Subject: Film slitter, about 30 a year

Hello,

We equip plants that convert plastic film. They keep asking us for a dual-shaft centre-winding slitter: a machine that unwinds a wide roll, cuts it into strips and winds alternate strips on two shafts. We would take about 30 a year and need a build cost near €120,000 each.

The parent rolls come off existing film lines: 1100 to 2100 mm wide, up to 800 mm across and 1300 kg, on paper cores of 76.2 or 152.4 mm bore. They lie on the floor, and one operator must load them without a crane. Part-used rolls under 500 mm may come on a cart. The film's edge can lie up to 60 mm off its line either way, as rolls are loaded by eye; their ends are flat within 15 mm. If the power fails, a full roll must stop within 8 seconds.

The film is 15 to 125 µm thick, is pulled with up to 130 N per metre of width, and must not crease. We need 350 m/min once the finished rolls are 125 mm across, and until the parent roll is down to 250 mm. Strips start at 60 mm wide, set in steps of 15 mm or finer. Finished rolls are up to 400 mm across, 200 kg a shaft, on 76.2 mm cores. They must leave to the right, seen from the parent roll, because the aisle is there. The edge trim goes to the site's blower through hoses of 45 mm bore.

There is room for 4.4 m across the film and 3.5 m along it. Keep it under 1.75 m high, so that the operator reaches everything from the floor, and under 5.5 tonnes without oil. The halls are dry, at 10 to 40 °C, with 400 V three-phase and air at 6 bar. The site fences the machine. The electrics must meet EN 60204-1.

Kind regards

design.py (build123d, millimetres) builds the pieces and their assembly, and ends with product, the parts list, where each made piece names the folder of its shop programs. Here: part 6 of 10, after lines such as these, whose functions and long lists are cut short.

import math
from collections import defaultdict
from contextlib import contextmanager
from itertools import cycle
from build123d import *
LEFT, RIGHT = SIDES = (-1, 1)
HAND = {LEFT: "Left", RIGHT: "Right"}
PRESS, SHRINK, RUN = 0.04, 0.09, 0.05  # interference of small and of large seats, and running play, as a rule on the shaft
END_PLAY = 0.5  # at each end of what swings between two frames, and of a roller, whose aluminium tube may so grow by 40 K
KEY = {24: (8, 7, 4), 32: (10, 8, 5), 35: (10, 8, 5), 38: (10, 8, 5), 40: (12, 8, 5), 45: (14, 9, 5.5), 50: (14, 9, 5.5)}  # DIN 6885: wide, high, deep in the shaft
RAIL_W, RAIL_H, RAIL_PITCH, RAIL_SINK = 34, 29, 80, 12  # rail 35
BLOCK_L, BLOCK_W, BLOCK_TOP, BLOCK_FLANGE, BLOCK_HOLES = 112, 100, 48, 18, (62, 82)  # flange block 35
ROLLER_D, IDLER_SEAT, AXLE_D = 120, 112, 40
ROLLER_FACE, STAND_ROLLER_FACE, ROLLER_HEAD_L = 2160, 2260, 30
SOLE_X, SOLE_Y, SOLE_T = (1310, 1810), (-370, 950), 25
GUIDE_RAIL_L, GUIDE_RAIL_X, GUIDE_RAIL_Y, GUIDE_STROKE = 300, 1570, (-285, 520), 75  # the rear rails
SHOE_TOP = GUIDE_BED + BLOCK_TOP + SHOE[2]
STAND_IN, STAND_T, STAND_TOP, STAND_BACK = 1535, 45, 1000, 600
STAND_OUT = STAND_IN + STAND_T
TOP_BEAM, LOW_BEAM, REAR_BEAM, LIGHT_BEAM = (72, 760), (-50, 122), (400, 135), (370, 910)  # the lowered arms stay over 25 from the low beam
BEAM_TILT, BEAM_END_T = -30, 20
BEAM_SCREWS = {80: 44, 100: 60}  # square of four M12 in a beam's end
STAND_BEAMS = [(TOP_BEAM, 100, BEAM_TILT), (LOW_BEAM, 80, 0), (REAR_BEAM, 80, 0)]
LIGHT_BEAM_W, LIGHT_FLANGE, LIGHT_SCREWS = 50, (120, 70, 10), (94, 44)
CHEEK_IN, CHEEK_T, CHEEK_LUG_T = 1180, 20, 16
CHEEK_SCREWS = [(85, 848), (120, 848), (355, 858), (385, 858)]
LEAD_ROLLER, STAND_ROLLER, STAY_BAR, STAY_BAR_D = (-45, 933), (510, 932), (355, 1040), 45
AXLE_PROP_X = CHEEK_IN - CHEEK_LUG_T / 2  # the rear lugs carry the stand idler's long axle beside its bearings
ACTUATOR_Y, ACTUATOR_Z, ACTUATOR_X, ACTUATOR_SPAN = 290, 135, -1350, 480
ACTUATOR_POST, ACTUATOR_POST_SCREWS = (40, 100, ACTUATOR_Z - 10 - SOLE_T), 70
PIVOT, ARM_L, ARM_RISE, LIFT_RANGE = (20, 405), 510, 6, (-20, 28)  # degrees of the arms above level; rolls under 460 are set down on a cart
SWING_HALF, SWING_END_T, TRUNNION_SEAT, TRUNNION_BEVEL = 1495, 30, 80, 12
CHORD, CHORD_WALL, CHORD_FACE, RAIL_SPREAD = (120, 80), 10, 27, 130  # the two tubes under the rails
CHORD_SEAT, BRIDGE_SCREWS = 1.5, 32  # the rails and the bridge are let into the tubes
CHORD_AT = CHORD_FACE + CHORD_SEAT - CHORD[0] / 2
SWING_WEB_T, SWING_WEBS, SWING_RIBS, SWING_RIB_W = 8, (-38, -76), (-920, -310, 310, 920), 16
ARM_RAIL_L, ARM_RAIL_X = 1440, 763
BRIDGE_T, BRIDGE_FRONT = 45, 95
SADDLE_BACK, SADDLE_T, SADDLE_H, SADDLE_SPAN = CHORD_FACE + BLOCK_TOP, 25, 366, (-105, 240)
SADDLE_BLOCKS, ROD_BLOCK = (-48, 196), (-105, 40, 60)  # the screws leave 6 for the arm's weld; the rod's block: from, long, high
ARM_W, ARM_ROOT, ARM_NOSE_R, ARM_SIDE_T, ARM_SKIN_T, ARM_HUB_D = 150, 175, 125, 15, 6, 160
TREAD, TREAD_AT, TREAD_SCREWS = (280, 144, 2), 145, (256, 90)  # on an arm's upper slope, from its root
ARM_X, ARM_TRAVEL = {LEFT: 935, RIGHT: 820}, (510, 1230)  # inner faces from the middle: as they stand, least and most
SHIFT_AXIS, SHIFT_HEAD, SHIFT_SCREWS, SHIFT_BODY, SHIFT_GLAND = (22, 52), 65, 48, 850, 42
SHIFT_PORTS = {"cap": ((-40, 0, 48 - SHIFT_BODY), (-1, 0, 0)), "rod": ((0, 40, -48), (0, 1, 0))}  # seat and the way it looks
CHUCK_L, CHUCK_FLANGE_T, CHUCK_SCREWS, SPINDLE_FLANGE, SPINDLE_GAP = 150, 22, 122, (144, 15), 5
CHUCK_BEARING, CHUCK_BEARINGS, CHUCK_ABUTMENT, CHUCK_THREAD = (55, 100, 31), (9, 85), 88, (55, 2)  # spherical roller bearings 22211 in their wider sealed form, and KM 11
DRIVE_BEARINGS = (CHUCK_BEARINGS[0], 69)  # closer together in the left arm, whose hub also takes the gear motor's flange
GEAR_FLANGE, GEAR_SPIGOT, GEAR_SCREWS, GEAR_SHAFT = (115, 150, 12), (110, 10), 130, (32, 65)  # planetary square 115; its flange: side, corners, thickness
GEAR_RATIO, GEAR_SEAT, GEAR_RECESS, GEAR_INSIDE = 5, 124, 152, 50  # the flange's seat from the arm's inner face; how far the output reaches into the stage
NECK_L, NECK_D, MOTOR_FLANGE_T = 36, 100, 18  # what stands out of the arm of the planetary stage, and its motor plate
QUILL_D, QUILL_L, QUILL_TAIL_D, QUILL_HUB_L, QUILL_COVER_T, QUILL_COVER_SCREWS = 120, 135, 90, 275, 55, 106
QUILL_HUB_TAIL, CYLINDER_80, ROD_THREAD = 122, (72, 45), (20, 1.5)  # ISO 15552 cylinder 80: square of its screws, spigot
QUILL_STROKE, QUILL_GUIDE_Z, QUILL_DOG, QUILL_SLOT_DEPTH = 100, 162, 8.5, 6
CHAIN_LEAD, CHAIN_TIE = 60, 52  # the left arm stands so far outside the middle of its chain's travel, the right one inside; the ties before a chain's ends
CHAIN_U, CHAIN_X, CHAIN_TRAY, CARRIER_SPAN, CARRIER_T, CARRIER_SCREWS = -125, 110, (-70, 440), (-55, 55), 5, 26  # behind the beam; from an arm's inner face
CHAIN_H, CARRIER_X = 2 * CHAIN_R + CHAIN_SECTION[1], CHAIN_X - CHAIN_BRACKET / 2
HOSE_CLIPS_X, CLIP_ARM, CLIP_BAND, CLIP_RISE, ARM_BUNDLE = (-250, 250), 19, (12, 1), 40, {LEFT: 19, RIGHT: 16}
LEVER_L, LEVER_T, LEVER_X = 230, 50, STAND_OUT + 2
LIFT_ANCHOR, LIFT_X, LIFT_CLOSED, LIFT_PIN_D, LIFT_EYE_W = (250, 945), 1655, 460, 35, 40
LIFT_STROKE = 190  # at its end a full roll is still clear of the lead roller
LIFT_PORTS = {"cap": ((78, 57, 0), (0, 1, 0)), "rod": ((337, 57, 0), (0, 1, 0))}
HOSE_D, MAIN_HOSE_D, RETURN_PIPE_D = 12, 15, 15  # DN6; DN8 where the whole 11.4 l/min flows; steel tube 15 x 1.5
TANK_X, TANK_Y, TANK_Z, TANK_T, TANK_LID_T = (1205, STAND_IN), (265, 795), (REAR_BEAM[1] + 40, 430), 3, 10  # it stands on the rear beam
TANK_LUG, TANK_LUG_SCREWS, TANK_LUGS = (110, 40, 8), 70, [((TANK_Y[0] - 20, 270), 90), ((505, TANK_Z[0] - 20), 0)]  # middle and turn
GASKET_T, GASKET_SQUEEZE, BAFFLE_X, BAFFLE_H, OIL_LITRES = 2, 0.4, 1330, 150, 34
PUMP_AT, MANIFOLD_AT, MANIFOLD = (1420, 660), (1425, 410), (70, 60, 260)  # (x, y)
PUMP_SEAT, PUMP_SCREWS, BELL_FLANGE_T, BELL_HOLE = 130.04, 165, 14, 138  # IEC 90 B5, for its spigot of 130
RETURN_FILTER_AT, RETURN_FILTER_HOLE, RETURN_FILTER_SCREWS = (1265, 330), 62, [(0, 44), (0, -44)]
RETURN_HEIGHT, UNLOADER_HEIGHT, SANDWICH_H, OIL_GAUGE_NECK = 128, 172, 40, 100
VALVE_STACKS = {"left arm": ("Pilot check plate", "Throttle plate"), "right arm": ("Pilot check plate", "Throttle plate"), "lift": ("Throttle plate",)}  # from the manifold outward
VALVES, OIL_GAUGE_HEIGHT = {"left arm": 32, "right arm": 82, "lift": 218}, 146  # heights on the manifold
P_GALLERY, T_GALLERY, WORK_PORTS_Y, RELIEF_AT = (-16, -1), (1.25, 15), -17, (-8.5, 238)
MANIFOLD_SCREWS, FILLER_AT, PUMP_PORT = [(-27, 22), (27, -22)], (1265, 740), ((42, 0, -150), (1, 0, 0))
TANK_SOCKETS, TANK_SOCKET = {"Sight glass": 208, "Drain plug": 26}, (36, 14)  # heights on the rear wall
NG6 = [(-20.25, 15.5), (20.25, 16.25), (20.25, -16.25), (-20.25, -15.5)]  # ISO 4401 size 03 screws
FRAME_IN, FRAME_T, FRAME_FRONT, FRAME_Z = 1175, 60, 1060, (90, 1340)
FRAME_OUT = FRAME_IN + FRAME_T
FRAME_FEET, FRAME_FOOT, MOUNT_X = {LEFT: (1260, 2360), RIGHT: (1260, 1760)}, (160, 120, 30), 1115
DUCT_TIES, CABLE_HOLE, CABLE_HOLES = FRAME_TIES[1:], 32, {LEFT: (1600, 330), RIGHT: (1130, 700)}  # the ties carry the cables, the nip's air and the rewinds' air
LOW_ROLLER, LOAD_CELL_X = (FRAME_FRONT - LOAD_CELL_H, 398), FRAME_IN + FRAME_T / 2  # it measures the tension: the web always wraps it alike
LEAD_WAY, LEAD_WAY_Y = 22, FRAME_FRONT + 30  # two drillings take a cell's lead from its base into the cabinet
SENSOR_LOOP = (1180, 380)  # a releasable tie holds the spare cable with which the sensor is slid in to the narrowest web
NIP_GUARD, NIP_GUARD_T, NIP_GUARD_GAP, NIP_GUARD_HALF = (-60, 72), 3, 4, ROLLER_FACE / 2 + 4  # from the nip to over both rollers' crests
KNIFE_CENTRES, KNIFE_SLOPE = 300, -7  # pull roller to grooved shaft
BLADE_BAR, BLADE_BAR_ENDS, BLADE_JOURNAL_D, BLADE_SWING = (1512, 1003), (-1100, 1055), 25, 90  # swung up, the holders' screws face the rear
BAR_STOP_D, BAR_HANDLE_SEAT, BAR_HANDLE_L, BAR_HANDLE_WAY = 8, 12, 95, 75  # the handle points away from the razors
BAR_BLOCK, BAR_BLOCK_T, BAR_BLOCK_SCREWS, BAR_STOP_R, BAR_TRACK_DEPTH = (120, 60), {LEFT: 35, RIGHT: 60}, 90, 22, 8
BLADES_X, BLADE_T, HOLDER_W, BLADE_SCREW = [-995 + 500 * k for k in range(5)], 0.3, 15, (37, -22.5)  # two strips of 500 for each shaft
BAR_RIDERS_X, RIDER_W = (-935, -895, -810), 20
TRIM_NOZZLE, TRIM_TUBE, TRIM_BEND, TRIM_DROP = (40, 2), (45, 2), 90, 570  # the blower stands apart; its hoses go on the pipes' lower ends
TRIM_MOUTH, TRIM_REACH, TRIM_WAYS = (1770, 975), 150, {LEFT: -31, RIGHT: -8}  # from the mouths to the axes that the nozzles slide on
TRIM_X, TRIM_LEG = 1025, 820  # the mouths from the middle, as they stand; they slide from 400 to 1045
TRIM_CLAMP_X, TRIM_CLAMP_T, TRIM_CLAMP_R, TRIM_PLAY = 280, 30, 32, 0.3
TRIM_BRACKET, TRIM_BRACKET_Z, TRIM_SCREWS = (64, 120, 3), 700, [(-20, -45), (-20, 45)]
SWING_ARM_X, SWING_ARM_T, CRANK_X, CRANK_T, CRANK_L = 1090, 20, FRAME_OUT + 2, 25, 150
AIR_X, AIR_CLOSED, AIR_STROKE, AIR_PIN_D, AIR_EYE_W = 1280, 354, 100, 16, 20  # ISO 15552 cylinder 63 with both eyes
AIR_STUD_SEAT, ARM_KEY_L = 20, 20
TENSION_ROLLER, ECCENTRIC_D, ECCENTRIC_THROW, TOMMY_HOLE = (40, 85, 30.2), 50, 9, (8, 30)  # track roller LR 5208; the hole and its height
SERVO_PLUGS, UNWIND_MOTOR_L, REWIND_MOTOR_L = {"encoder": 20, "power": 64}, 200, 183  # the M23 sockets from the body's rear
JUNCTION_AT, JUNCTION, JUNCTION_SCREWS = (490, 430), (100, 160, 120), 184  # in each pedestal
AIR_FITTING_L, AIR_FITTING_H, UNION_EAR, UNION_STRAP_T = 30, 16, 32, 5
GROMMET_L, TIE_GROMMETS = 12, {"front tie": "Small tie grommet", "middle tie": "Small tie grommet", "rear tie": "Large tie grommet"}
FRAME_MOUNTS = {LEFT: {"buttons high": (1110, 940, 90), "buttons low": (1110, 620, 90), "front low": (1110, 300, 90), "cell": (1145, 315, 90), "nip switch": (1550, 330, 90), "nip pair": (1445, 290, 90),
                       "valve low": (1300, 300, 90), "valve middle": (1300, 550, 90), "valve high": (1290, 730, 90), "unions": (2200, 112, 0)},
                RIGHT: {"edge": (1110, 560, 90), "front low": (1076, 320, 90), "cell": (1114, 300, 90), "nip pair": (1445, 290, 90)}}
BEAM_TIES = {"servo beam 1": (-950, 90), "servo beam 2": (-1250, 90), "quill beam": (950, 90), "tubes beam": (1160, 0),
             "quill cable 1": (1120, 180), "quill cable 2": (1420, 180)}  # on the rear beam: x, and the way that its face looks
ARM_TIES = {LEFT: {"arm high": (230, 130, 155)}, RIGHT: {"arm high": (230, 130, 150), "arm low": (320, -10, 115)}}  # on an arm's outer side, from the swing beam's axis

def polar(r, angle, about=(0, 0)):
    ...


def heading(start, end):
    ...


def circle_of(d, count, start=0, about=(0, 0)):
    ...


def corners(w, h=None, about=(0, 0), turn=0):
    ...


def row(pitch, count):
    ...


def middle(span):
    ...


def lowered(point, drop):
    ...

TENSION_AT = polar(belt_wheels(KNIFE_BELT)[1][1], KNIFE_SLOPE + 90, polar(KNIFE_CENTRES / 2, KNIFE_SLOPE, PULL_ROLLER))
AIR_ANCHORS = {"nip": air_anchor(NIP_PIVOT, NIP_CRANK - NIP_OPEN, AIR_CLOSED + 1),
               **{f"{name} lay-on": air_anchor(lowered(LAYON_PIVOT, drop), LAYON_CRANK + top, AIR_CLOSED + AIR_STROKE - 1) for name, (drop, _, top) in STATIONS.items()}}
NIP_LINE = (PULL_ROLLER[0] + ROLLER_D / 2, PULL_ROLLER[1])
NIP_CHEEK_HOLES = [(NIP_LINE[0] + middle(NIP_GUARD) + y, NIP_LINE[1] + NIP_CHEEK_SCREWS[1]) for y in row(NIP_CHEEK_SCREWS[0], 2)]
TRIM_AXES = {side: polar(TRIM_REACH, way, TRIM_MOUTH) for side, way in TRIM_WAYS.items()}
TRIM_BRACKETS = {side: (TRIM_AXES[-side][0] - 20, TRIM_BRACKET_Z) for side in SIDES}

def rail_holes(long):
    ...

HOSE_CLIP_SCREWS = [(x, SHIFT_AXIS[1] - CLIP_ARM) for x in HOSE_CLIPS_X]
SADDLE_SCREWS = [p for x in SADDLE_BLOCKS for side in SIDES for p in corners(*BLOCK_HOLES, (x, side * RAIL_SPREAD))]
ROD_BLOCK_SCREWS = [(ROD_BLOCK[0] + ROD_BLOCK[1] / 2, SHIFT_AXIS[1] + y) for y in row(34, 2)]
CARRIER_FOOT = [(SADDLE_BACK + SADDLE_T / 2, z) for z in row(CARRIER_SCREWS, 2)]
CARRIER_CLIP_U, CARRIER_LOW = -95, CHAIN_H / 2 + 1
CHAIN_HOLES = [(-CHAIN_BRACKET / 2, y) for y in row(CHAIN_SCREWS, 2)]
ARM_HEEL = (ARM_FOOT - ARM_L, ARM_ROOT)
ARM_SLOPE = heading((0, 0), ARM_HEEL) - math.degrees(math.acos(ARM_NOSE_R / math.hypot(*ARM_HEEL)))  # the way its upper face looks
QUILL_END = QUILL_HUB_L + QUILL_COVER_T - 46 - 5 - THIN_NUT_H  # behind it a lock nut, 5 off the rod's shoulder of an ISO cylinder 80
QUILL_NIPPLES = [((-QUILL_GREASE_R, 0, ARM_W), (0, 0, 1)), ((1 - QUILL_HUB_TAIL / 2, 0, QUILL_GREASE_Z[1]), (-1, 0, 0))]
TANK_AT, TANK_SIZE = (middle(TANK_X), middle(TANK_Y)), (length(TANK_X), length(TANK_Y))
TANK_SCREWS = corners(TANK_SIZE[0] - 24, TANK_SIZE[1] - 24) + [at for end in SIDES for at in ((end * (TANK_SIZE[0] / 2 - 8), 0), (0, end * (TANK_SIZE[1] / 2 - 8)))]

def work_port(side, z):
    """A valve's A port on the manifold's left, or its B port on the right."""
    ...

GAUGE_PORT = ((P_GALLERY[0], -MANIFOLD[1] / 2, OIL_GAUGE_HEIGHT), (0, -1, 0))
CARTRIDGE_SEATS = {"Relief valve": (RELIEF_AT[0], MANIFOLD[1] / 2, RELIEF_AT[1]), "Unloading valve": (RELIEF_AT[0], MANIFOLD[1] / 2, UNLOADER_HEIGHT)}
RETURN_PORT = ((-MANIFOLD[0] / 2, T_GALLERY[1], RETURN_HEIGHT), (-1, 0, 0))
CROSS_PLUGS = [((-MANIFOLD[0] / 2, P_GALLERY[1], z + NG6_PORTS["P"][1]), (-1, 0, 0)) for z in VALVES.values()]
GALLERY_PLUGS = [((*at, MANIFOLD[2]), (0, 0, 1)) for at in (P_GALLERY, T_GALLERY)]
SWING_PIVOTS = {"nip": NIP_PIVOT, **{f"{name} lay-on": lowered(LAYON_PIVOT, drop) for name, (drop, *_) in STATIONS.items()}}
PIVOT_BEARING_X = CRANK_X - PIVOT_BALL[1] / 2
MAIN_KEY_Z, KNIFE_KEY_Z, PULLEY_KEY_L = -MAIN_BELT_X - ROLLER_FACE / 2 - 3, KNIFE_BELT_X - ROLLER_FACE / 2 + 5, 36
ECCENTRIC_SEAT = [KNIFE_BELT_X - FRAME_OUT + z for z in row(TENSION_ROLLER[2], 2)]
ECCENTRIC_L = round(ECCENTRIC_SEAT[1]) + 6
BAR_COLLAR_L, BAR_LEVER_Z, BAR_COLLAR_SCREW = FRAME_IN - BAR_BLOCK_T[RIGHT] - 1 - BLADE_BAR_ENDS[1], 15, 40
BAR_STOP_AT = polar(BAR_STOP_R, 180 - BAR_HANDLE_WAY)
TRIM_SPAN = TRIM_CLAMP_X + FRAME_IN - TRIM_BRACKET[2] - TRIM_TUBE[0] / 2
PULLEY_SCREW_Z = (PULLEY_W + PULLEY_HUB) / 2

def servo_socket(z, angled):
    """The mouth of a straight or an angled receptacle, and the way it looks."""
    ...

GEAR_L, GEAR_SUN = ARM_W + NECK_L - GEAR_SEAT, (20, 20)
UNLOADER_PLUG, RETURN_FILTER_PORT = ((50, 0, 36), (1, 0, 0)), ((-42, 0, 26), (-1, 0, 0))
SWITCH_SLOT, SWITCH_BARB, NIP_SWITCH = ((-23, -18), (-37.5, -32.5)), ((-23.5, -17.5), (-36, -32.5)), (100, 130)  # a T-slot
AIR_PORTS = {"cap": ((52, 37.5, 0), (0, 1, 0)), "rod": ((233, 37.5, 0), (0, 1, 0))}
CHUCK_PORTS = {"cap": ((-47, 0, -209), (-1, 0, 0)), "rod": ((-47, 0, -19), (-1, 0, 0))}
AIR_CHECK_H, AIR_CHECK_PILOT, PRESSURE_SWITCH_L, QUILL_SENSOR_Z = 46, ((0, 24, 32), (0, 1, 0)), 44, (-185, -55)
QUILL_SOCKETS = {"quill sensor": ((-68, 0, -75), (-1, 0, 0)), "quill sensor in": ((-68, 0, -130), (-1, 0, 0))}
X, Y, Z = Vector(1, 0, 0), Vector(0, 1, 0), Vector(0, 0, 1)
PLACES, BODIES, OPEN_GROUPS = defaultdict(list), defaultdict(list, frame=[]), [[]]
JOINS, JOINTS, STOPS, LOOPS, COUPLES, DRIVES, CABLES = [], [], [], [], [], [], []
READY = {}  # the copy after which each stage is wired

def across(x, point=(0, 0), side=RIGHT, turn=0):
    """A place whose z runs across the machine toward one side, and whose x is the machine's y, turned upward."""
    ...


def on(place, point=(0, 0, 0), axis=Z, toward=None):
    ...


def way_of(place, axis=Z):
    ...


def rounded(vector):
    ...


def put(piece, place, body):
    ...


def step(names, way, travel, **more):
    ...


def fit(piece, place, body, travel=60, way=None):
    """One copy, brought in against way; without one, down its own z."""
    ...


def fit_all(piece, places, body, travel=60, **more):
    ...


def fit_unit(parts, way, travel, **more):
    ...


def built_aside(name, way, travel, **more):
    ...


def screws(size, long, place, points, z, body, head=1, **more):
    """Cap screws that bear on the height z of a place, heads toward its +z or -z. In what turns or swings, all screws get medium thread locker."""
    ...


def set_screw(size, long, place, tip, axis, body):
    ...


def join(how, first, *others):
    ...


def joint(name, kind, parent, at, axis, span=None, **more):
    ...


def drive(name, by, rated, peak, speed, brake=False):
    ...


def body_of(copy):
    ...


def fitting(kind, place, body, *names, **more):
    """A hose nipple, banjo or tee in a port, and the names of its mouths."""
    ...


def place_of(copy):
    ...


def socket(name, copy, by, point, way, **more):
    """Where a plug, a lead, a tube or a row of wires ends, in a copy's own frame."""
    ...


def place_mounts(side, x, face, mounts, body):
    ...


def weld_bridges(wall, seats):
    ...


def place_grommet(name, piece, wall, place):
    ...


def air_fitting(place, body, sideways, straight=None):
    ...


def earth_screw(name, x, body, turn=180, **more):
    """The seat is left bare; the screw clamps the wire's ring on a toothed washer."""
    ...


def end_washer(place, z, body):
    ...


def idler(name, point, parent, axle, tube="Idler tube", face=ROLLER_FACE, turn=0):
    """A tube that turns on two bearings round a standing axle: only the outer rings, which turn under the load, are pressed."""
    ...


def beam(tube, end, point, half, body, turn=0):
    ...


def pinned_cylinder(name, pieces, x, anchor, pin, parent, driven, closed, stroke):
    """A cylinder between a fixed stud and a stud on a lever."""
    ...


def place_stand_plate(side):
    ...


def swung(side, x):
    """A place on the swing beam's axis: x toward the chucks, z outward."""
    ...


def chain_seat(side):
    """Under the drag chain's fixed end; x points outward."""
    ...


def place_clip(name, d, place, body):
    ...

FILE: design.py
def place_swing_beam():
    centre = swung(LEFT, 0)
    forward, upward = way_of(centre, X), way_of(centre, Y)
    lower = fit("Swing chord", on(centre, (CHORD_AT, -RAIL_SPREAD, 0)), "lift")
    webs = [fit("Swing web", on(centre, (u, 0, 0), X), "lift", way=upward) for u in SWING_WEBS]
    upper = fit("Swing chord", on(centre, (CHORD_AT, RAIL_SPREAD, 0)), "lift", way=upward)
    for web in webs:
        join("weld", web, lower, upper)
    join("weld", webs[0], *fit_all("Swing rib", [on(centre, (SWING_WEBS[0] + SWING_WEB_T, 0, z), X) for z in SWING_RIBS], "lift"))
    for side in SIDES:
        with built_aside(f"{HAND[side].lower()} trunnion", X * side, 60):
            end = fit("Swing end plate", swung(side, SWING_HALF), "lift")
            join("weld", end, fit("Trunnion", swung(side, SWING_HALF), "lift"))
        join("weld", end, lower, upper, *webs)
        tray = fit("Chain tray", chain_seat(side), "lift", way=-forward)
        join("weld", lower, tray)
        weld_bridges(tray, {f"{HAND[side].lower()} tray": on(chain_seat(side), (-CHAIN_TIE, 0, 0))})
    for side in SIDES:
        fit(f"{HAND[side]} drag chain", chain_seat(side), "lift", way=-forward)  # its upper end is screwed to the carrier and rolls with the arm
        screws(4, 6, chain_seat(side), CHAIN_HOLES, 2, "lift", path=[rounded(upward * 30), rounded(forward * -80)])
    for z, w in HOSE_CLIP_SCREWS:
        place_clip(f"hose clip at {-z}", HOSE_D, on(centre, (SWING_WEBS[1], w, z), -X), "lift")
    with built_aside("shift cylinders", forward, 120):
        fit("Cylinder bridge", centre, "lift")
        for side in SIDES:
            arm, axis = f"{HAND[side].lower()} arm", (SHIFT_AXIS[0], -SHIFT_AXIS[1], 0)
            face, end = on(swung(side, -BRIDGE_T / 2), axis), on(swung(side, ARM_X[side] + ROD_BLOCK[0]), axis)
            with built_aside(arm + " cylinder", X * -side, 950):
                head, barrel, rod = fit_unit([("Shift cylinder head", face, "lift"), ("Shift cylinder barrel", face, "lift"), ("Shift cylinder rod", end, arm)], X, 60)
                join("weld", head, barrel)
                fitting("nipple", on(face, *SHIFT_PORTS["cap"]), "lift", arm + " cap")
                fitting("banjo", on(face, *SHIFT_PORTS["rod"], (0.4 * (side == RIGHT), 0, side)), "lift", arm + " rod")
            screws(8, 60, face, corners(SHIFT_SCREWS), BRIDGE_T, "lift")
            fit("Rod block", end, arm)
            joint(arm, "slide", "lift", end.position, X * side, [x - ARM_X[side] for x in ARM_TRAVEL])
            STOPS.extend({"joint": arm, "at": x - ARM_X[side], "between": [rod, barrel]} for x in ARM_TRAVEL)
            drive(arm, (barrel, rod), 8000, 11700, 40, True)  # as the throttle plate is set; the brake is the pilot check plate
    screws(10, 60, on(centre, axis=X), [(0, side * RAIL_SPREAD + y) for side in SIDES for y in row(BRIDGE_SCREWS, 2)], BRIDGE_FRONT - 18, "lift")
    for side in SIDES:
        for w in (-RAIL_SPREAD, RAIL_SPREAD):
            seat, stations = on(swung(side, ARM_RAIL_X), (CHORD_FACE, w, 0), X), [ARM_X[side] + x - ARM_RAIL_X for x in SADDLE_BLOCKS]
            _, *blocks = fit_unit([("Arm rail", seat, "lift"), *[("Arm carriage", on(seat, (x, 0, 0)), f"{HAND[side].lower()} arm") for x in stations]], forward, 60)
            covered = [x for x in rail_holes(ARM_RAIL_L) if stations[0] - 65 < x < stations[1] + 65]
            screws(8, 30, seat, [(x, 0) for x in rail_holes(ARM_RAIL_L) if x not in covered], RAIL_H - RAIL_SINK, "lift")
            screws(8, 30, seat, [(x, 0) for x in covered], RAIL_H - RAIL_SINK, "lift", aside={name: [-side * 400, 0, 0] for name in blocks})


def place_stand():
    joint("lift", "hinge", "edge guide", (0, *PIVOT), -X, [a - ARM_RISE for a in LIFT_RANGE])
    with built_aside("stand", Z, 100):
        place_stand_plate(LEFT)
        for k, (point, size, tilt) in enumerate(STAND_BEAMS):
            with built_aside(f"stand beam {k + 1}", X, 60):
                bar = beam(*(("Stand top beam", "Large beam end") if size == 100 else ("Stand low beam", "Small beam end")), point, STAND_IN - BEAM_END_T, "edge guide", tilt)
                if point == TOP_BEAM:
                    join("weld", bar, *[fit("Front cheek lug", across(x), "edge guide", way=Z) for x in (-CHEEK_IN, CHEEK_IN - CHEEK_LUG_T)])
                if point == REAR_BEAM:
                    join("weld", bar, fit("Actuator lug", Pos(ACTUATOR_X + ACTUATOR_SPAN, ACTUATOR_Y, ACTUATOR_Z - 30), "edge guide", way=-Y))
                    for name, (x, face) in BEAM_TIES.items():
                        weld_bridges(bar, {name: on(Pos(x, *polar(size / 2, face, point)), axis=(0, *polar(1, face)))})
        with built_aside("light beam", X, 60):
            bar = beam("Light beam", "Light beam flange", LIGHT_BEAM, STAND_IN - LIGHT_FLANGE[2], "edge guide")
            join("weld", bar, *[fit("Rear cheek lug", across(x), "edge guide", way=-Z) for x in (-CHEEK_IN, CHEEK_IN - CHEEK_LUG_T)])
        with built_aside("stand idler", Y, 200):
            idler("stand idler", STAND_ROLLER, "edge guide", "Stand axle", "Stand idler tube", face=STAND_ROLLER_FACE)
        screws(8, 45, on(Pos(0, *STAND_ROLLER), axis=Y), [(side * AXLE_PROP_X, 0) for side in SIDES], AXLE_D / 2 - 9, "edge guide")
        with built_aside("swing beam", X, 160):
            place_swing_beam()
        place_stand_plate(RIGHT)
        for side in SIDES:
            for point, size, tilt in STAND_BEAMS:
                screws(12, 50, across(side * STAND_OUT, point, side, tilt), corners(BEAM_SCREWS[size]), -13, "edge guide")
            screws(8, 25, across(side * STAND_IN, LIGHT_BEAM, -side), corners(*LIGHT_SCREWS), LIGHT_FLANGE[2], "edge guide")
            screws(16, 60, across(side * STAND_OUT, STAND_ROLLER, side), [(0, 0)], -17, "edge guide")
    for side in SIDES:
        for y in GUIDE_RAIL_Y:
            screws(10, 25, Pos(side * (STAND_IN + STAND_T / 2), y, SHOE_TOP), corners(*BLOCK_HOLES), -11, "edge guide", **({"path": [[0, 0, 40], [0, 300, 0]]} if y > 0 else {}))
    post, case, rod = Pos(ACTUATOR_X, ACTUATOR_Y, SOLE_T), Pos(ACTUATOR_X, ACTUATOR_Y, ACTUATOR_Z), Pos(ACTUATOR_X + ACTUATOR_SPAN, ACTUATOR_Y, ACTUATOR_Z)
    fit("Actuator post", post, "frame")
    screws(10, 110, post, [(0, y) for y in row(ACTUATOR_POST_SCREWS, 2)], ACTUATOR_POST[2] - 11, "frame")
    actuator = fit_unit([("Actuator case", case, "frame"), ("Actuator rod", rod, "edge guide")], Z, 0, path=[[0, 0, 90], [0, 520, 0], [0, 0, 1500]])
    screws(12, 40, case, [(0, 0)], 10, "frame")
    screws(12, 40, rod, [(0, 0)], 10, "edge guide")
    STOPS.extend({"joint": "edge guide", "at": end * GUIDE_STROKE, "between": actuator[::-1]} for end in SIDES)
    drive("edge guide", actuator, 3000, 4500, 20)
    with built_aside("lead roller", -Y, 450):
        idler("lead roller", LEAD_ROLLER, "edge guide", "Lead axle", "Stand idler tube", face=STAND_ROLLER_FACE)
        for side in SIDES:
            outside = side * (CHEEK_IN + CHEEK_T)
            fit("Axle seat", across(side * CHEEK_IN, LEAD_ROLLER, -side), "edge guide", way=X * side)
            if side == RIGHT:
                fit("Stay bar", across(0, STAY_BAR), "edge guide")
            fit("Roller cheek", across(min(side * CHEEK_IN, outside)), "edge guide", way=X * side)
            screws(16, 70, across(outside, LEAD_ROLLER, side), [(0, 0)], 0, "edge guide")
        for side in SIDES:
            screws(12, 40, across(side * CHEEK_IN, STAY_BAR, side), [(0, 0)], CHEEK_T, "edge guide")
    for side in SIDES:
        screws(10, 30, across(0), CHEEK_SCREWS, side * (CHEEK_IN + CHEEK_T), "edge guide", side)

def place_lift(side):
    lever = across(side * LEVER_X, PIVOT, side, -ARM_RISE)
    join("press", fit("Lift lever", lever, "lift"), fit("Lift lever stud", on(lever, (LEVER_L, 0, LEVER_T)), "lift"))
    fit("Trunnion washer", on(lever, (0, 0, LEVER_T)), "lift")
    screws(16, 40, lever, [(0, 0)], LEVER_T + 10, "lift")
    pin = polar(LEVER_L, -ARM_RISE, PIVOT)
    cylinder = pinned_cylinder(f"{HAND[side].lower()} lift cylinder", ("Lift cylinder barrel", "Lift cylinder rod"), side * LIFT_X, LIFT_ANCHOR, pin, "edge guide", "lift", LIFT_CLOSED, LIFT_STROKE)
    for point, body in ((LIFT_ANCHOR, "edge guide"), (pin, "lift")):
        end_washer(across(side * LIFT_X, point, side), LIFT_EYE_W / 2 + 0.5, body)
    for (end, seat), lean in zip(LIFT_PORTS.items(), (0.4, 0)):
        barrel = PLACES["Lift cylinder barrel"][-1]
        if side == RIGHT:
            fitting(f"{end} tee", on(barrel, *seat), body_of(cylinder[0]), f"lift {end}", f"right lift {end}")
        else:
            fitting("banjo", on(barrel, *seat, (1, 0, -lean)), body_of(cylinder[0]), f"left lift {end}")
    box = side_face(side, STAND_OUT, JUNCTION_AT)
    fit(f"{HAND[side]} junction box", box, "edge guide")
    *_, READY["lift"] = screws(6, 12, box, [(0, y) for y in row(JUNCTION_SCREWS, 2)], 2, "edge guide", path=[[side * 150, 0, 0]])
    if side == LEFT:
        earth_screw("stand", STAND_OUT, "edge guide", 225)
        drive("lift", cylinder, 11600, 13800, 4.5, True)  # both cylinders of 80 at 60 bar; the brake is their counterbalance valves


def place_chuck(hub, pieces, bearings, body, housing):
    """Both bearings are pressed on by their inner rings; the spindle then slides into its housing by hand."""
    def slip_on(z, way, travel):
        seat = on(hub, (0, 0, z))
        return fit_unit([("Chuck bearing inner ring", seat, body), ("Chuck bearing outer ring", seat, body_of(housing))], way, travel)[0]

    inward, (spindle_piece, spacer_piece, chuck_piece) = -way_of(hub), pieces
    with built_aside(body + " spindle", inward, 220):
        front = slip_on(bearings[0], inward, 60)
        fit("Bore circlip 100", on(hub, (0, 0, bearings[0]), -Z), body_of(housing), 20)
        spindle = fit(spindle_piece, hub, body, 220, inward)
        fit(spacer_piece, on(hub, (0, 0, bearings[0] + CHUCK_BEARING[2])), body, 200)
        join("press", spindle, front, slip_on(bearings[1], -inward, 200))
        fit("Lock nut KM11", on(hub, (0, 0, bearings[1] + CHUCK_BEARING[2])), body, 100)
    nose = on(hub, (0, 0, -SPINDLE_GAP), -Z)
    fit(chuck_piece, nose, body)
    screws(10, 40, nose, circle_of(CHUCK_SCREWS, 4, 45), 40, body, path=[rounded(inward * 200)])
    joint(body, "hinge", body_of(housing), hub.position, -X)


def servo_plugs(name, case, long, angled):
    for kind, z in SERVO_PLUGS.items():
        socket(f"{name} {kind} plug", case, "M23 6" if kind == "power" else "M23 12", *servo_socket(z - long, angled))


def place_unwind_drive(hub, arm):
    """The geared servo's flange lies sunk in the hub, and its keyed output in the spindle."""
    flange, face = (on(hub, (0, 0, z), -Z) for z in (GEAR_SEAT, GEAR_SEAT + GEAR_L + MOTOR_FLANGE_T))
    case = on(face, toward=Y)
    _, output, *motor = fit_unit([("Unwind gear case", flange, arm), ("Unwind gear shaft", flange, "unwind"),
                                  ("Unwind motor case", case, arm), ("Unwind motor shaft", face, "unwind motor")], way_of(hub), 120)
    for x, y in circle_of(GEAR_SCREWS, 4, 45):
        screws(8, 25, flange, [(x, y)], -GEAR_FLANGE[2], arm, -1, path=[rounded(way_of(hub) * 40), rounded(way_of(flange, (3 * x, 3 * y, 0)))])
    servo_plugs("unwind", motor[0], UNWIND_MOTOR_L, True)
    joint("unwind motor", "hinge", arm, face.position, -X)
    COUPLES.append({"follows": "unwind motor", "drive": "unwind", "ratio": GEAR_RATIO, "between": [motor[1], output], "unit": True})
    drive("unwind", motor, 134, 300, 3600, True)


def place_arm(side):
    arm, root = f"{HAND[side].lower()} arm", swung(side, ARM_X[side])
    saddle, hub = on(root, (SADDLE_BACK, 0, 0), X), on(root, (ARM_L, 0, 0))
    upright = on(swung(LEFT, -side * (ARM_X[side] + ARM_W / 2)), (ARM_L, 0, 0))
    tread = on(upright, (*polar(TREAD_AT, ARM_SLOPE - 90, ARM_HEEL), 0), (*polar(1, ARM_SLOPE), 0), (*polar(1, ARM_SLOPE - 90), 0))
    with built_aside(arm, way_of(saddle), 150):
        foot = fit("Saddle", saddle, arm)
        inner, skin = fit("Arm side", hub, arm), fit("Arm skin", upright, arm, way=X * side)
        outer = fit("Arm side", on(hub, (0, 0, ARM_W - ARM_SIDE_T)), arm)
        boss_copy = fit("Drive hub" if side == LEFT else "Quill hub", hub, arm, 160)
        join("weld", foot, inner, skin, outer)
        join("weld", skin, inner, outer)
        join("weld", boss_copy, inner, outer)
        flank = swung(LEFT, -side * (ARM_X[side] + ARM_W))
        weld_bridges(outer, {f"{HAND[side].lower()} {name}": on(flank, (u, w, 0), Z * -side, polar(1, turn)) for name, (u, w, turn) in ARM_TIES[side].items()})
        fit("Tread plate", tread, arm)
        screws(5, 8, tread, corners(*TREAD_SCREWS), TREAD[2], arm)
    screws(10, 30, saddle, SADDLE_SCREWS + ROD_BLOCK_SCREWS, SADDLE_T - 11, arm)
    strap = swung(LEFT, -side * (ARM_X[side] + CARRIER_X))
    top = on(strap, (0, SADDLE_H / 2 + CARRIER_T, 0), Y)
    with built_aside(arm + " carrier", Z, 0, path=[rounded(way_of(top) * 10), rounded(way_of(strap, X) * -750), [0, 0, 1200]]):
        inward = side * (CARRIER_X - CHAIN_X + CHAIN_TIE)
        weld_bridges(fit("Chain carrier", strap, arm), {arm + " carrier": on(strap, (CHAIN_U, CARRIER_LOW, inward), -Y, Z)})
        post = on(strap, (CARRIER_CLIP_U + CLIP_ARM, SADDLE_H / 2 + CARRIER_T, inward), Y, -Z)
        fit("Clip stand-off", post, arm, 10)
        place_clip(arm + " clip", ARM_BUNDLE[side], on(post, (0, 0, CLIP_RISE)), arm)
    screws(6, 16, top, CARRIER_FOOT, 0, arm)
    if side == LEFT:
        place_chuck(hub, ("Drive spindle", "Drive spacer", "Chuck"), DRIVE_BEARINGS, "unwind", boss_copy)
        place_unwind_drive(hub, arm)
        return
    join("press", boss_copy, *[fit(piece, hub, arm, 230, -X) for piece in ("Quill tail bush", "Quill bush", "Quill wiper")])
    for seat in QUILL_NIPPLES:
        step([put("Grease nipple", on(hub, *seat), arm)], None, 0, path=[rounded(way_of(hub, seat[1]) * 20), rounded(way_of(hub, Y) * -200)])
    cover = on(hub, (0, 0, QUILL_HUB_L))
    face = on(cover, (0, 0, QUILL_COVER_T), -Z)
    joint("quill", "slide", arm, hub.position, -X, (0, QUILL_STROKE))
    place_chuck(hub, ("Tail spindle", "Chuck spacer", "Tail chuck"), CHUCK_BEARINGS, "tail chuck", fit("Quill", hub, "quill", 300, -X))
    fit("Guide screw", on(hub, (0, QUILL_TAIL_D / 2 + 15, QUILL_GUIDE_Z), Y), arm)
    with built_aside("chuck cylinder", X, 90):  # with the rod run out, the cover stands 100 off the hub, and spanners reach the rod's flats and its lock nut
        caps, barrel, rod = fit_unit([("Chuck cylinder caps", face, arm), ("Chuck cylinder barrel", face, arm), ("Chuck cylinder rod", face, "quill")], X, 60)
        fit("Rod nut", on(hub, (0, 0, QUILL_END)), "quill", 50, -X)
        fit("Quill cover", cover, arm, 100, -X)
        screws(10, 60, cover, corners(CYLINDER_80[0]), 11, arm, -1)
    screws(6, 65, cover, circle_of(QUILL_COVER_SCREWS, 4), QUILL_COVER_T, arm)
    sensor = fit("Quill sensor", face, arm, way=way_of(face, -X))
    join("snap", barrel, sensor)
    check = on(face, *CHUCK_PORTS["cap"], (0, -1, 1))
    valve = fit("Air check valve", check, arm, 15)
    socket("pressure switch", fit("Pressure switch", on(check, (0, 0, AIR_CHECK_H)), arm, 15), "lead", (0, 0, PRESSURE_SWITCH_L), Z)
    air_fitting(on(face, *CHUCK_PORTS["rod"], (0, -1, 0.2)), arm, "chuck rod", "chuck pilot feed")
    socket("chuck cap", valve, "fitting", (AIR_FITTING_L, 0, AIR_FITTING_H), X)
    socket("chuck pilot", valve, "fitting", *AIR_CHECK_PILOT)
    for (name, seat), plug in zip(QUILL_SOCKETS.items(), ("M8 4", "M8 3")):
        socket(name, sensor, plug, *seat)
    STOPS.extend({"joint": "quill", "at": end, "between": [rod, caps]} for end in (0, QUILL_STROKE))
    drive("quill", (caps, rod), 3000, 3000, 100, True)  # the brake is the check valve in its port


def place_gauge(name, place, neck, body):
    dial = on(place, (0, 0, neck + 15))
    case, face, pointer = fit_unit([(f"{name} case", place, body), (f"{name} dial", dial, body), (f"{name} pointer", dial, body)], way_of(place), 20)
    join("press", case, face, pointer)  # the pointer turns on the gauge's movement


def place_oil_pack():
    body, bottom, lid = "edge guide", (TANK_AT[1], TANK_Z[0]), TANK_Z[1] + TANK_LID_T + GASKET_T - GASKET_SQUEEZE
    pump, manifold, strainer = (Pos(*at, lid + TANK_LID_T + z) for at, z in ((PUMP_AT, BELL_FLANGE_T), (MANIFOLD_AT, 0), (RETURN_FILTER_AT, 0)))
    with built_aside("hydraulic pack", Y, 0, path=[[-40, 0, 0], [0, 240, 0], [-600, 0, 0]]):
        shell = fit("Tank shell", across(TANK_X[0] + TANK_T, bottom), body)
        join("weld", shell, fit("Tank baffle", across(BAFFLE_X, (TANK_AT[1], TANK_Z[0] + TANK_T)), body, 250, Z))
        ends = [fit("Tank end", across(x, bottom), body, way=X * side) for side, x in zip(SIDES, (TANK_X[0], TANK_X[1] - TANK_T))]
        join("weld", shell, *ends, fit("Tank rim", Pos(*TANK_AT, TANK_Z[1]), body))
        join("weld", shell, *fit_all("Tank lug", [across(STAND_IN - TANK_LUG[2], at, turn=turn) for at, turn in TANK_LUGS], body))
        for z in TANK_SOCKETS.values():
            socket = on(Pos(TANK_AT[0], TANK_Y[1], TANK_Z[0] + z), axis=Y)
            join("weld", shell, fit("Tank socket", socket, body))
        for piece, socket in zip(TANK_SOCKETS, PLACES["Tank socket"]):
            fit(piece, on(socket, (0, 0, TANK_SOCKET[1])), body)
        fit("Tank gasket", Pos(*TANK_AT, TANK_Z[1] + TANK_LID_T), body)
        with built_aside("tank lid", Z, 260):
            fit("Tank lid", Pos(*TANK_AT, lid), body)
            fit("Manifold", manifold, body)
            screws(8, 20, manifold, MANIFOLD_SCREWS, -TANK_LID_T, body, -1)
            for seat in CROSS_PLUGS + GALLERY_PLUGS:
                fit("Gallery plug", on(manifold, *seat), body, 20)
            for piece, seat in CARTRIDGE_SEATS.items():
                fit(piece, on(manifold, seat, Y), body)
            fitting("nipple", on(manifold, (*P_GALLERY, 0), -Z), body, "P")
            for name, z in VALVES.items():
                fitting("banjo" if name == "lift" else "nipple", on(manifold, *work_port(LEFT, z), Z), body, name + " A")
                fitting("nipple" if name == "lift" else "banjo", on(manifold, *work_port(RIGHT, z), Y), body, name + " B")
            fit("Oil pump", pump, body, 260)
            fitting("banjo", on(pump, *PUMP_PORT, (0, *polar(-1, 30))), body, "pump")
            drive("oil pump", fit_unit([("Pump motor case", on(pump, axis=-Z, toward=Y), body), ("Pump motor shaft", on(pump, axis=-Z), "oil pump")], Z, 60), 10, 23, 8500)
            screws(10, 35, pump, circle_of(PUMP_SCREWS, 4, 45), 11, body)
        screws(6, 16, Pos(*TANK_AT, lid), TANK_SCREWS, TANK_LID_T, body)
        fit("Filler cap", Pos(*FILLER_AT, lid + TANK_LID_T), body)
        fit("Return filter", strainer, body, 220)
        screws(8, 20, strainer, RETURN_FILTER_SCREWS, 10, body)
        for seat in (on(manifold, *RETURN_PORT), on(strainer, *RETURN_FILTER_PORT)):
            fit("Pipe coupling", seat, body, 20)
        for name, z in VALVES.items():
            face, stack = on(manifold, (0, -MANIFOLD[1] / 2, z), -Y), SANDWICH_H * len(VALVE_STACKS[name])
            for k, piece in enumerate([*VALVE_STACKS[name], "Oil valve"]):
                fit(piece, on(face, (0, 0, k * SANDWICH_H)), body)
            fit_all(f"Valve screw M5x{stack + 50}", [on(face, (*at, stack + 42)) for at in NG6], body, stack + 52)
        place_gauge("Oil gauge", on(manifold, *GAUGE_PORT), OIL_GAUGE_NECK, body)
    for at, turn in TANK_LUGS:
        screws(10, 25, across(STAND_IN, at, turn=turn), circle_of(TANK_LUG_SCREWS, 2), -TANK_LUG[2], body, -1, path=[[-400, 0, 0]])
    joint("oil pump", "hinge", body, pump.position, Z)


def place_side_frame(side):
    with built_aside(f"{HAND[side].lower()} side frame", X * side, 330):
        wall = fit(f"{HAND[side]} side frame", across(min(side * FRAME_IN, side * FRAME_OUT)), "frame")
        for y in FRAME_FEET[side]:
            foot = on(Pos(side * MOUNT_X, y, FRAME_Z[0] - FRAME_FOOT[2]), toward=X * side)
            fit("Frame foot", foot, "frame", way=-Z)
            screws(16, 40, foot, [(FRAME_IN + FRAME_T / 2 - MOUNT_X, dy) for dy in row(90, 2)], 17, "frame", -1)
            fit("Machine mount", Pos(side * MOUNT_X, y, 0), "frame", 80, -Z)
            fit("Nut M20", Pos(side * MOUNT_X, y, FRAME_Z[0]), "frame")
        for body, pivot in SWING_PIVOTS.items():
            seat = across(side * PIVOT_BEARING_X, pivot, side)
            join("press", wall, fit_unit([("Pivot bearing ring", seat, "frame"), ("Pivot bearing ball", seat, body)], X * side, 40)[0])
        join("press", wall, *fit_all("Air anchor stud", [across(side * FRAME_OUT, at, side) for at in AIR_ANCHORS.values()], "frame"))
        hand = HAND[side].lower()
        place_grommet(f"{hand} frame", "Motor grommet" if side == LEFT else "Sensor grommet", wall, across(side * FRAME_IN, CABLE_HOLES[side], -side))
        place_grommet(f"{hand} lead way", "Lead grommet", wall, across(side * FRAME_OUT, (LEAD_WAY_Y, LOW_ROLLER[1]), side))
        for (name, piece), at in zip(TIE_GROMMETS.items(), DUCT_TIES):
            place_grommet(f"{hand} {name}", piece, wall, across(side * FRAME_OUT, at, side))
        place_mounts(side, FRAME_OUT, side, FRAME_MOUNTS[side], "frame")
        if side == RIGHT:
            place_mounts(side, FRAME_IN, -side, {"sensor loop": (*SENSOR_LOOP, 0)}, "frame")
        seat = across(side * FRAME_IN, BLADE_BAR, -side)
        fit(f"{HAND[side]} bar block", seat, "frame")
        screws(8, BAR_BLOCK_T[side] + 10, seat, [(x, 0) for x in row(BAR_BLOCK_SCREWS, 2)], BAR_BLOCK_T[side] - 9, "frame")


def place_trim_pipes():
    """The two pipes cross, and the clamps tie them into one bridge between the side frames."""
    inner, pipes, clamps = FRAME_IN - TRIM_BRACKET[2], {}, {}
    seats = {side: across(side * TRIM_CLAMP_X, at, side, heading(*TRIM_AXES.values()) + 90) for side, at in TRIM_AXES.items()}
    for side, at in TRIM_AXES.items():
        with built_aside(f"{HAND[side].lower()} trim pipe", X * -side, 60):
            pipes[side] = fit("Trim pipe", on(Pos(side * (TRIM_CLAMP_X - TRIM_SPAN), *lowered(at, TRIM_DROP)), axis=Y * -side, toward=X * side), "frame")
            clamps[-side] = fit("Trim clamp", seats[-side], "frame", 2 * (TRIM_CLAMP_X + TRIM_CLAMP_T), X * side)
            bracket = fit("Trim bracket", across(min(-side * inner, -side * FRAME_IN), TRIM_BRACKETS[-side]), "frame", way=X * -side)
            join("weld", pipes[side], clamps[-side], bracket)
    for side, way in TRIM_WAYS.items():
        join("weld", pipes[side], clamps[side])
        nozzle = on(Pos(side * TRIM_X, *TRIM_MOUTH), axis=(0, *polar(side, way - 90)), toward=X * -side)
        fit("Trim nozzle", nozzle, "frame", 110, X * side)  # slid to the web's edge and clamped; it has no joint
        fit("Star knob", on(seats[side], (-TRIM_NOZZLE[0] / 2 - 25, 0, TRIM_CLAMP_T / 2), -X), "frame")


def place_pulley(teeth, bore, place, body, way, key=None):
    if key is not None:
        fit(f"Key {KEY[bore][0]}x{PULLEY_KEY_L}", on(key, (bore / 2 - KEY[bore][2], 0, 0)), body, 15, way_of(key, X))
    pulley = fit(f"Pulley {teeth} bore {bore}", place, body, 240 if bore == 45 else 85, way)
    set_screw(8, 12, place, (0, bore / 2, PULLEY_SCREW_Z), Y, body)
    return pulley


def place_belt(piece, x, start, way, follower, driver):
    belt, = step([put(piece, across(x, start, turn=way), "frame")], None, 0, in_place="threaded")  # endless: laid slack over its pulleys, then tightened
    COUPLES.append({"follows": body_of(follower), "drive": body_of(driver), "between": [follower, driver], "belt": belt})


def place_tension_roller():
    post = across(FRAME_OUT, TENSION_AT, turn=KNIFE_SLOPE)
    seat = on(post, (0, 0, ECCENTRIC_SEAT[0]))
    with built_aside("tension roller", X, 110):
        eccentric = fit("Belt eccentric", post, "frame")
        inner, _ = fit_unit([("Track roller inner ring", seat, "frame"), ("Track roller outer ring", seat, "tension roller")], X, 45)
        join("press", eccentric, inner)
        fit("Circlip 40", on(post, (0, 0, ECCENTRIC_SEAT[1])), "frame", 10)
    screws(12, 120, post, [(ECCENTRIC_THROW, 0)], ECCENTRIC_L, "frame")
    joint("tension roller", "hinge", "frame", seat.position, -X)


def place_swing_frame(name, pivot, turn, arm, rollers):
    """Two arms keyed to a cross shaft and tied by the axles of their rollers."""
    keyed = PLACES["Cross shaft"][-1]
    for side in SIDES:
        fit("Key 12x20", on(keyed, (AXLE_D / 2 - KEY[AXLE_D][2], 0, side * (SWING_ARM_X + SWING_ARM_T / 2))), name, 15, way_of(keyed, X))
    fit(arm, across(-SWING_ARM_X - SWING_ARM_T, pivot, turn=turn), name, 200, -X)
    for roller, (point, *kind) in rollers.items():
        with built_aside(roller, X, 60):
            idler(roller, point, name, "Arm axle", *kind)
    fit(arm, across(SWING_ARM_X, pivot, turn=turn), name, 200)
    for side in SIDES:
        screws(12, 40, across(0), [point for point, *_ in rollers.values()], side * (SWING_ARM_X + SWING_ARM_T), name, side)
        set_screw(8, 20, keyed, ((RUN - AXLE_D) / 2, 0, side * (SWING_ARM_X + SWING_ARM_T / 2)), -X, name)


def place_nip_guard():
    """Screwed to the side frames, it stands 4 off both rollers whether the nip is open or shut."""
    with built_aside("nip guard", Z, 400):
        guard = fit("Nip guard", across(0, NIP_LINE), "frame")
        for side in SIDES:
            cheek = on(Pos(side * NIP_GUARD_HALF, NIP_LINE[0] + middle(NIP_GUARD), NIP_LINE[1]), axis=Y * -side, toward=X * side)
            join("weld", guard, fit("Nip guard cheek", cheek, "frame", way=X * side))
    for side in SIDES:
        screws(6, 12, across(0), NIP_CHEEK_HOLES, side * (FRAME_IN - NIP_GUARD_T), "frame", -side)


def place_cranks(name, pivot, turn):
    pin, shaft = polar(CRANK_L, turn, pivot), next(copy for copy in BODIES[name] if copy.startswith("Cross shaft"))
    for side in SIDES:
        crank = across(side * CRANK_X, pivot, side, turn)
        fit("Key 12x20", on(crank, (AXLE_D / 2 - KEY[AXLE_D][2], 0, ARM_KEY_L / 2)), name, 15, way_of(crank, X))
        join("press", fit("Crank", crank, name), fit("Crank stud", on(crank, (CRANK_L, 0, CRANK_T)), name))
        join("snap", shaft, fit("Circlip 40", on(crank, (0, 0, CRANK_T + END_PLAY)), name, 15))
        cylinder = pinned_cylinder(f"{HAND[side].lower()} {name} cylinder", ("Air cylinder case", "Air cylinder rod"), side * AIR_X, AIR_ANCHORS[name], pin, "frame", name, AIR_CLOSED, AIR_STROKE)
        for point, body in ((AIR_ANCHORS[name], "frame"), (pin, name)):
            fit("Circlip 16", across(side * (AIR_X + AIR_EYE_W / 2 + 0.5), point, side), body, 10)
        for end, seat in AIR_PORTS.items():
            fed = f"{name} {end}" if side == (LEFT if name == "nip" else RIGHT) else None
            looks = Z * side if name != "nip" else Z * side * (0.6 if end == "rod" else 0) - X
            air_fitting(on(place_of(cylinder[0]), *seat, looks), body_of(cylinder[0]), f"{HAND[side].lower()} {name} {end}", fed)
        if name == "nip" and side == LEFT:
            join("snap", cylinder[0], fit("Nip switch", PLACES["Air cylinder case"][-1], body_of(cylinder[0]), 20, -X))
            socket("nip switch", "Nip switch-1", "lead", (NIP_SWITCH[0] + 4, middle(SWITCH_SLOT[0]), SWITCH_SLOT[1][0]), -Z)
    drive(name, cylinder, 510, 560, 20, name != "nip")  # both cylinders of 63 at 6 bar; the brake is the island's stop valves


def place_blade_bar():
    body, centre = "blade bar", across(0, BLADE_BAR)
    fit("Blade bar", centre, body)
    for x in BLADES_X:
        holder = on(centre, (0, 0, x + BLADE_T / 2))
        fit("Blade holder", holder, body, FRAME_IN + 25 - x)  # slid to any groove and clamped; it has no joint
        set_screw(6, 10, holder, (0, -18, HOLDER_W / 2), -Y, body)
    step([put("Razor blade", on(centre, (*BLADE_SCREW, x), toward=(1, -1, 0)), body) for x in BLADES_X], -X, 20)
    fit_all("Blade clamp", [on(centre, (*BLADE_SCREW, x - BLADE_T / 2), -Z) for x in BLADES_X], body, 20)
    fit_all("Screw M4x12", [on(centre, (*BLADE_SCREW, x - BLADE_T / 2 - 3), -Z) for x in BLADES_X], body, 20)
    for x in BAR_RIDERS_X:
        fit("Bar rider", on(centre, (0, 0, x)), body, way=Z)
        set_screw(6, 10, centre, (-18, 4, x + RIDER_W / 2), -X, body)
    seat = across(BLADE_BAR_ENDS[1], BLADE_BAR, turn=BAR_HANDLE_WAY)
    collar = fit("Bar collar", seat, body, 130)
    set_screw(8, 20, seat, (0, (BLADE_JOURNAL_D - RUN) / 2, BAR_COLLAR_SCREW), Y, body)
    pin = fit("Stop pin", on(seat, (*BAR_STOP_AT, BAR_COLLAR_L - 13)), body)
    join("press", collar, pin, fit("Bar handle", on(seat, (15, 0, BAR_LEVER_Z), X), body))
    STOPS.extend({"joint": body, "at": end, "between": [pin, "Right bar block-1"]} for end in (0, BLADE_SWING))
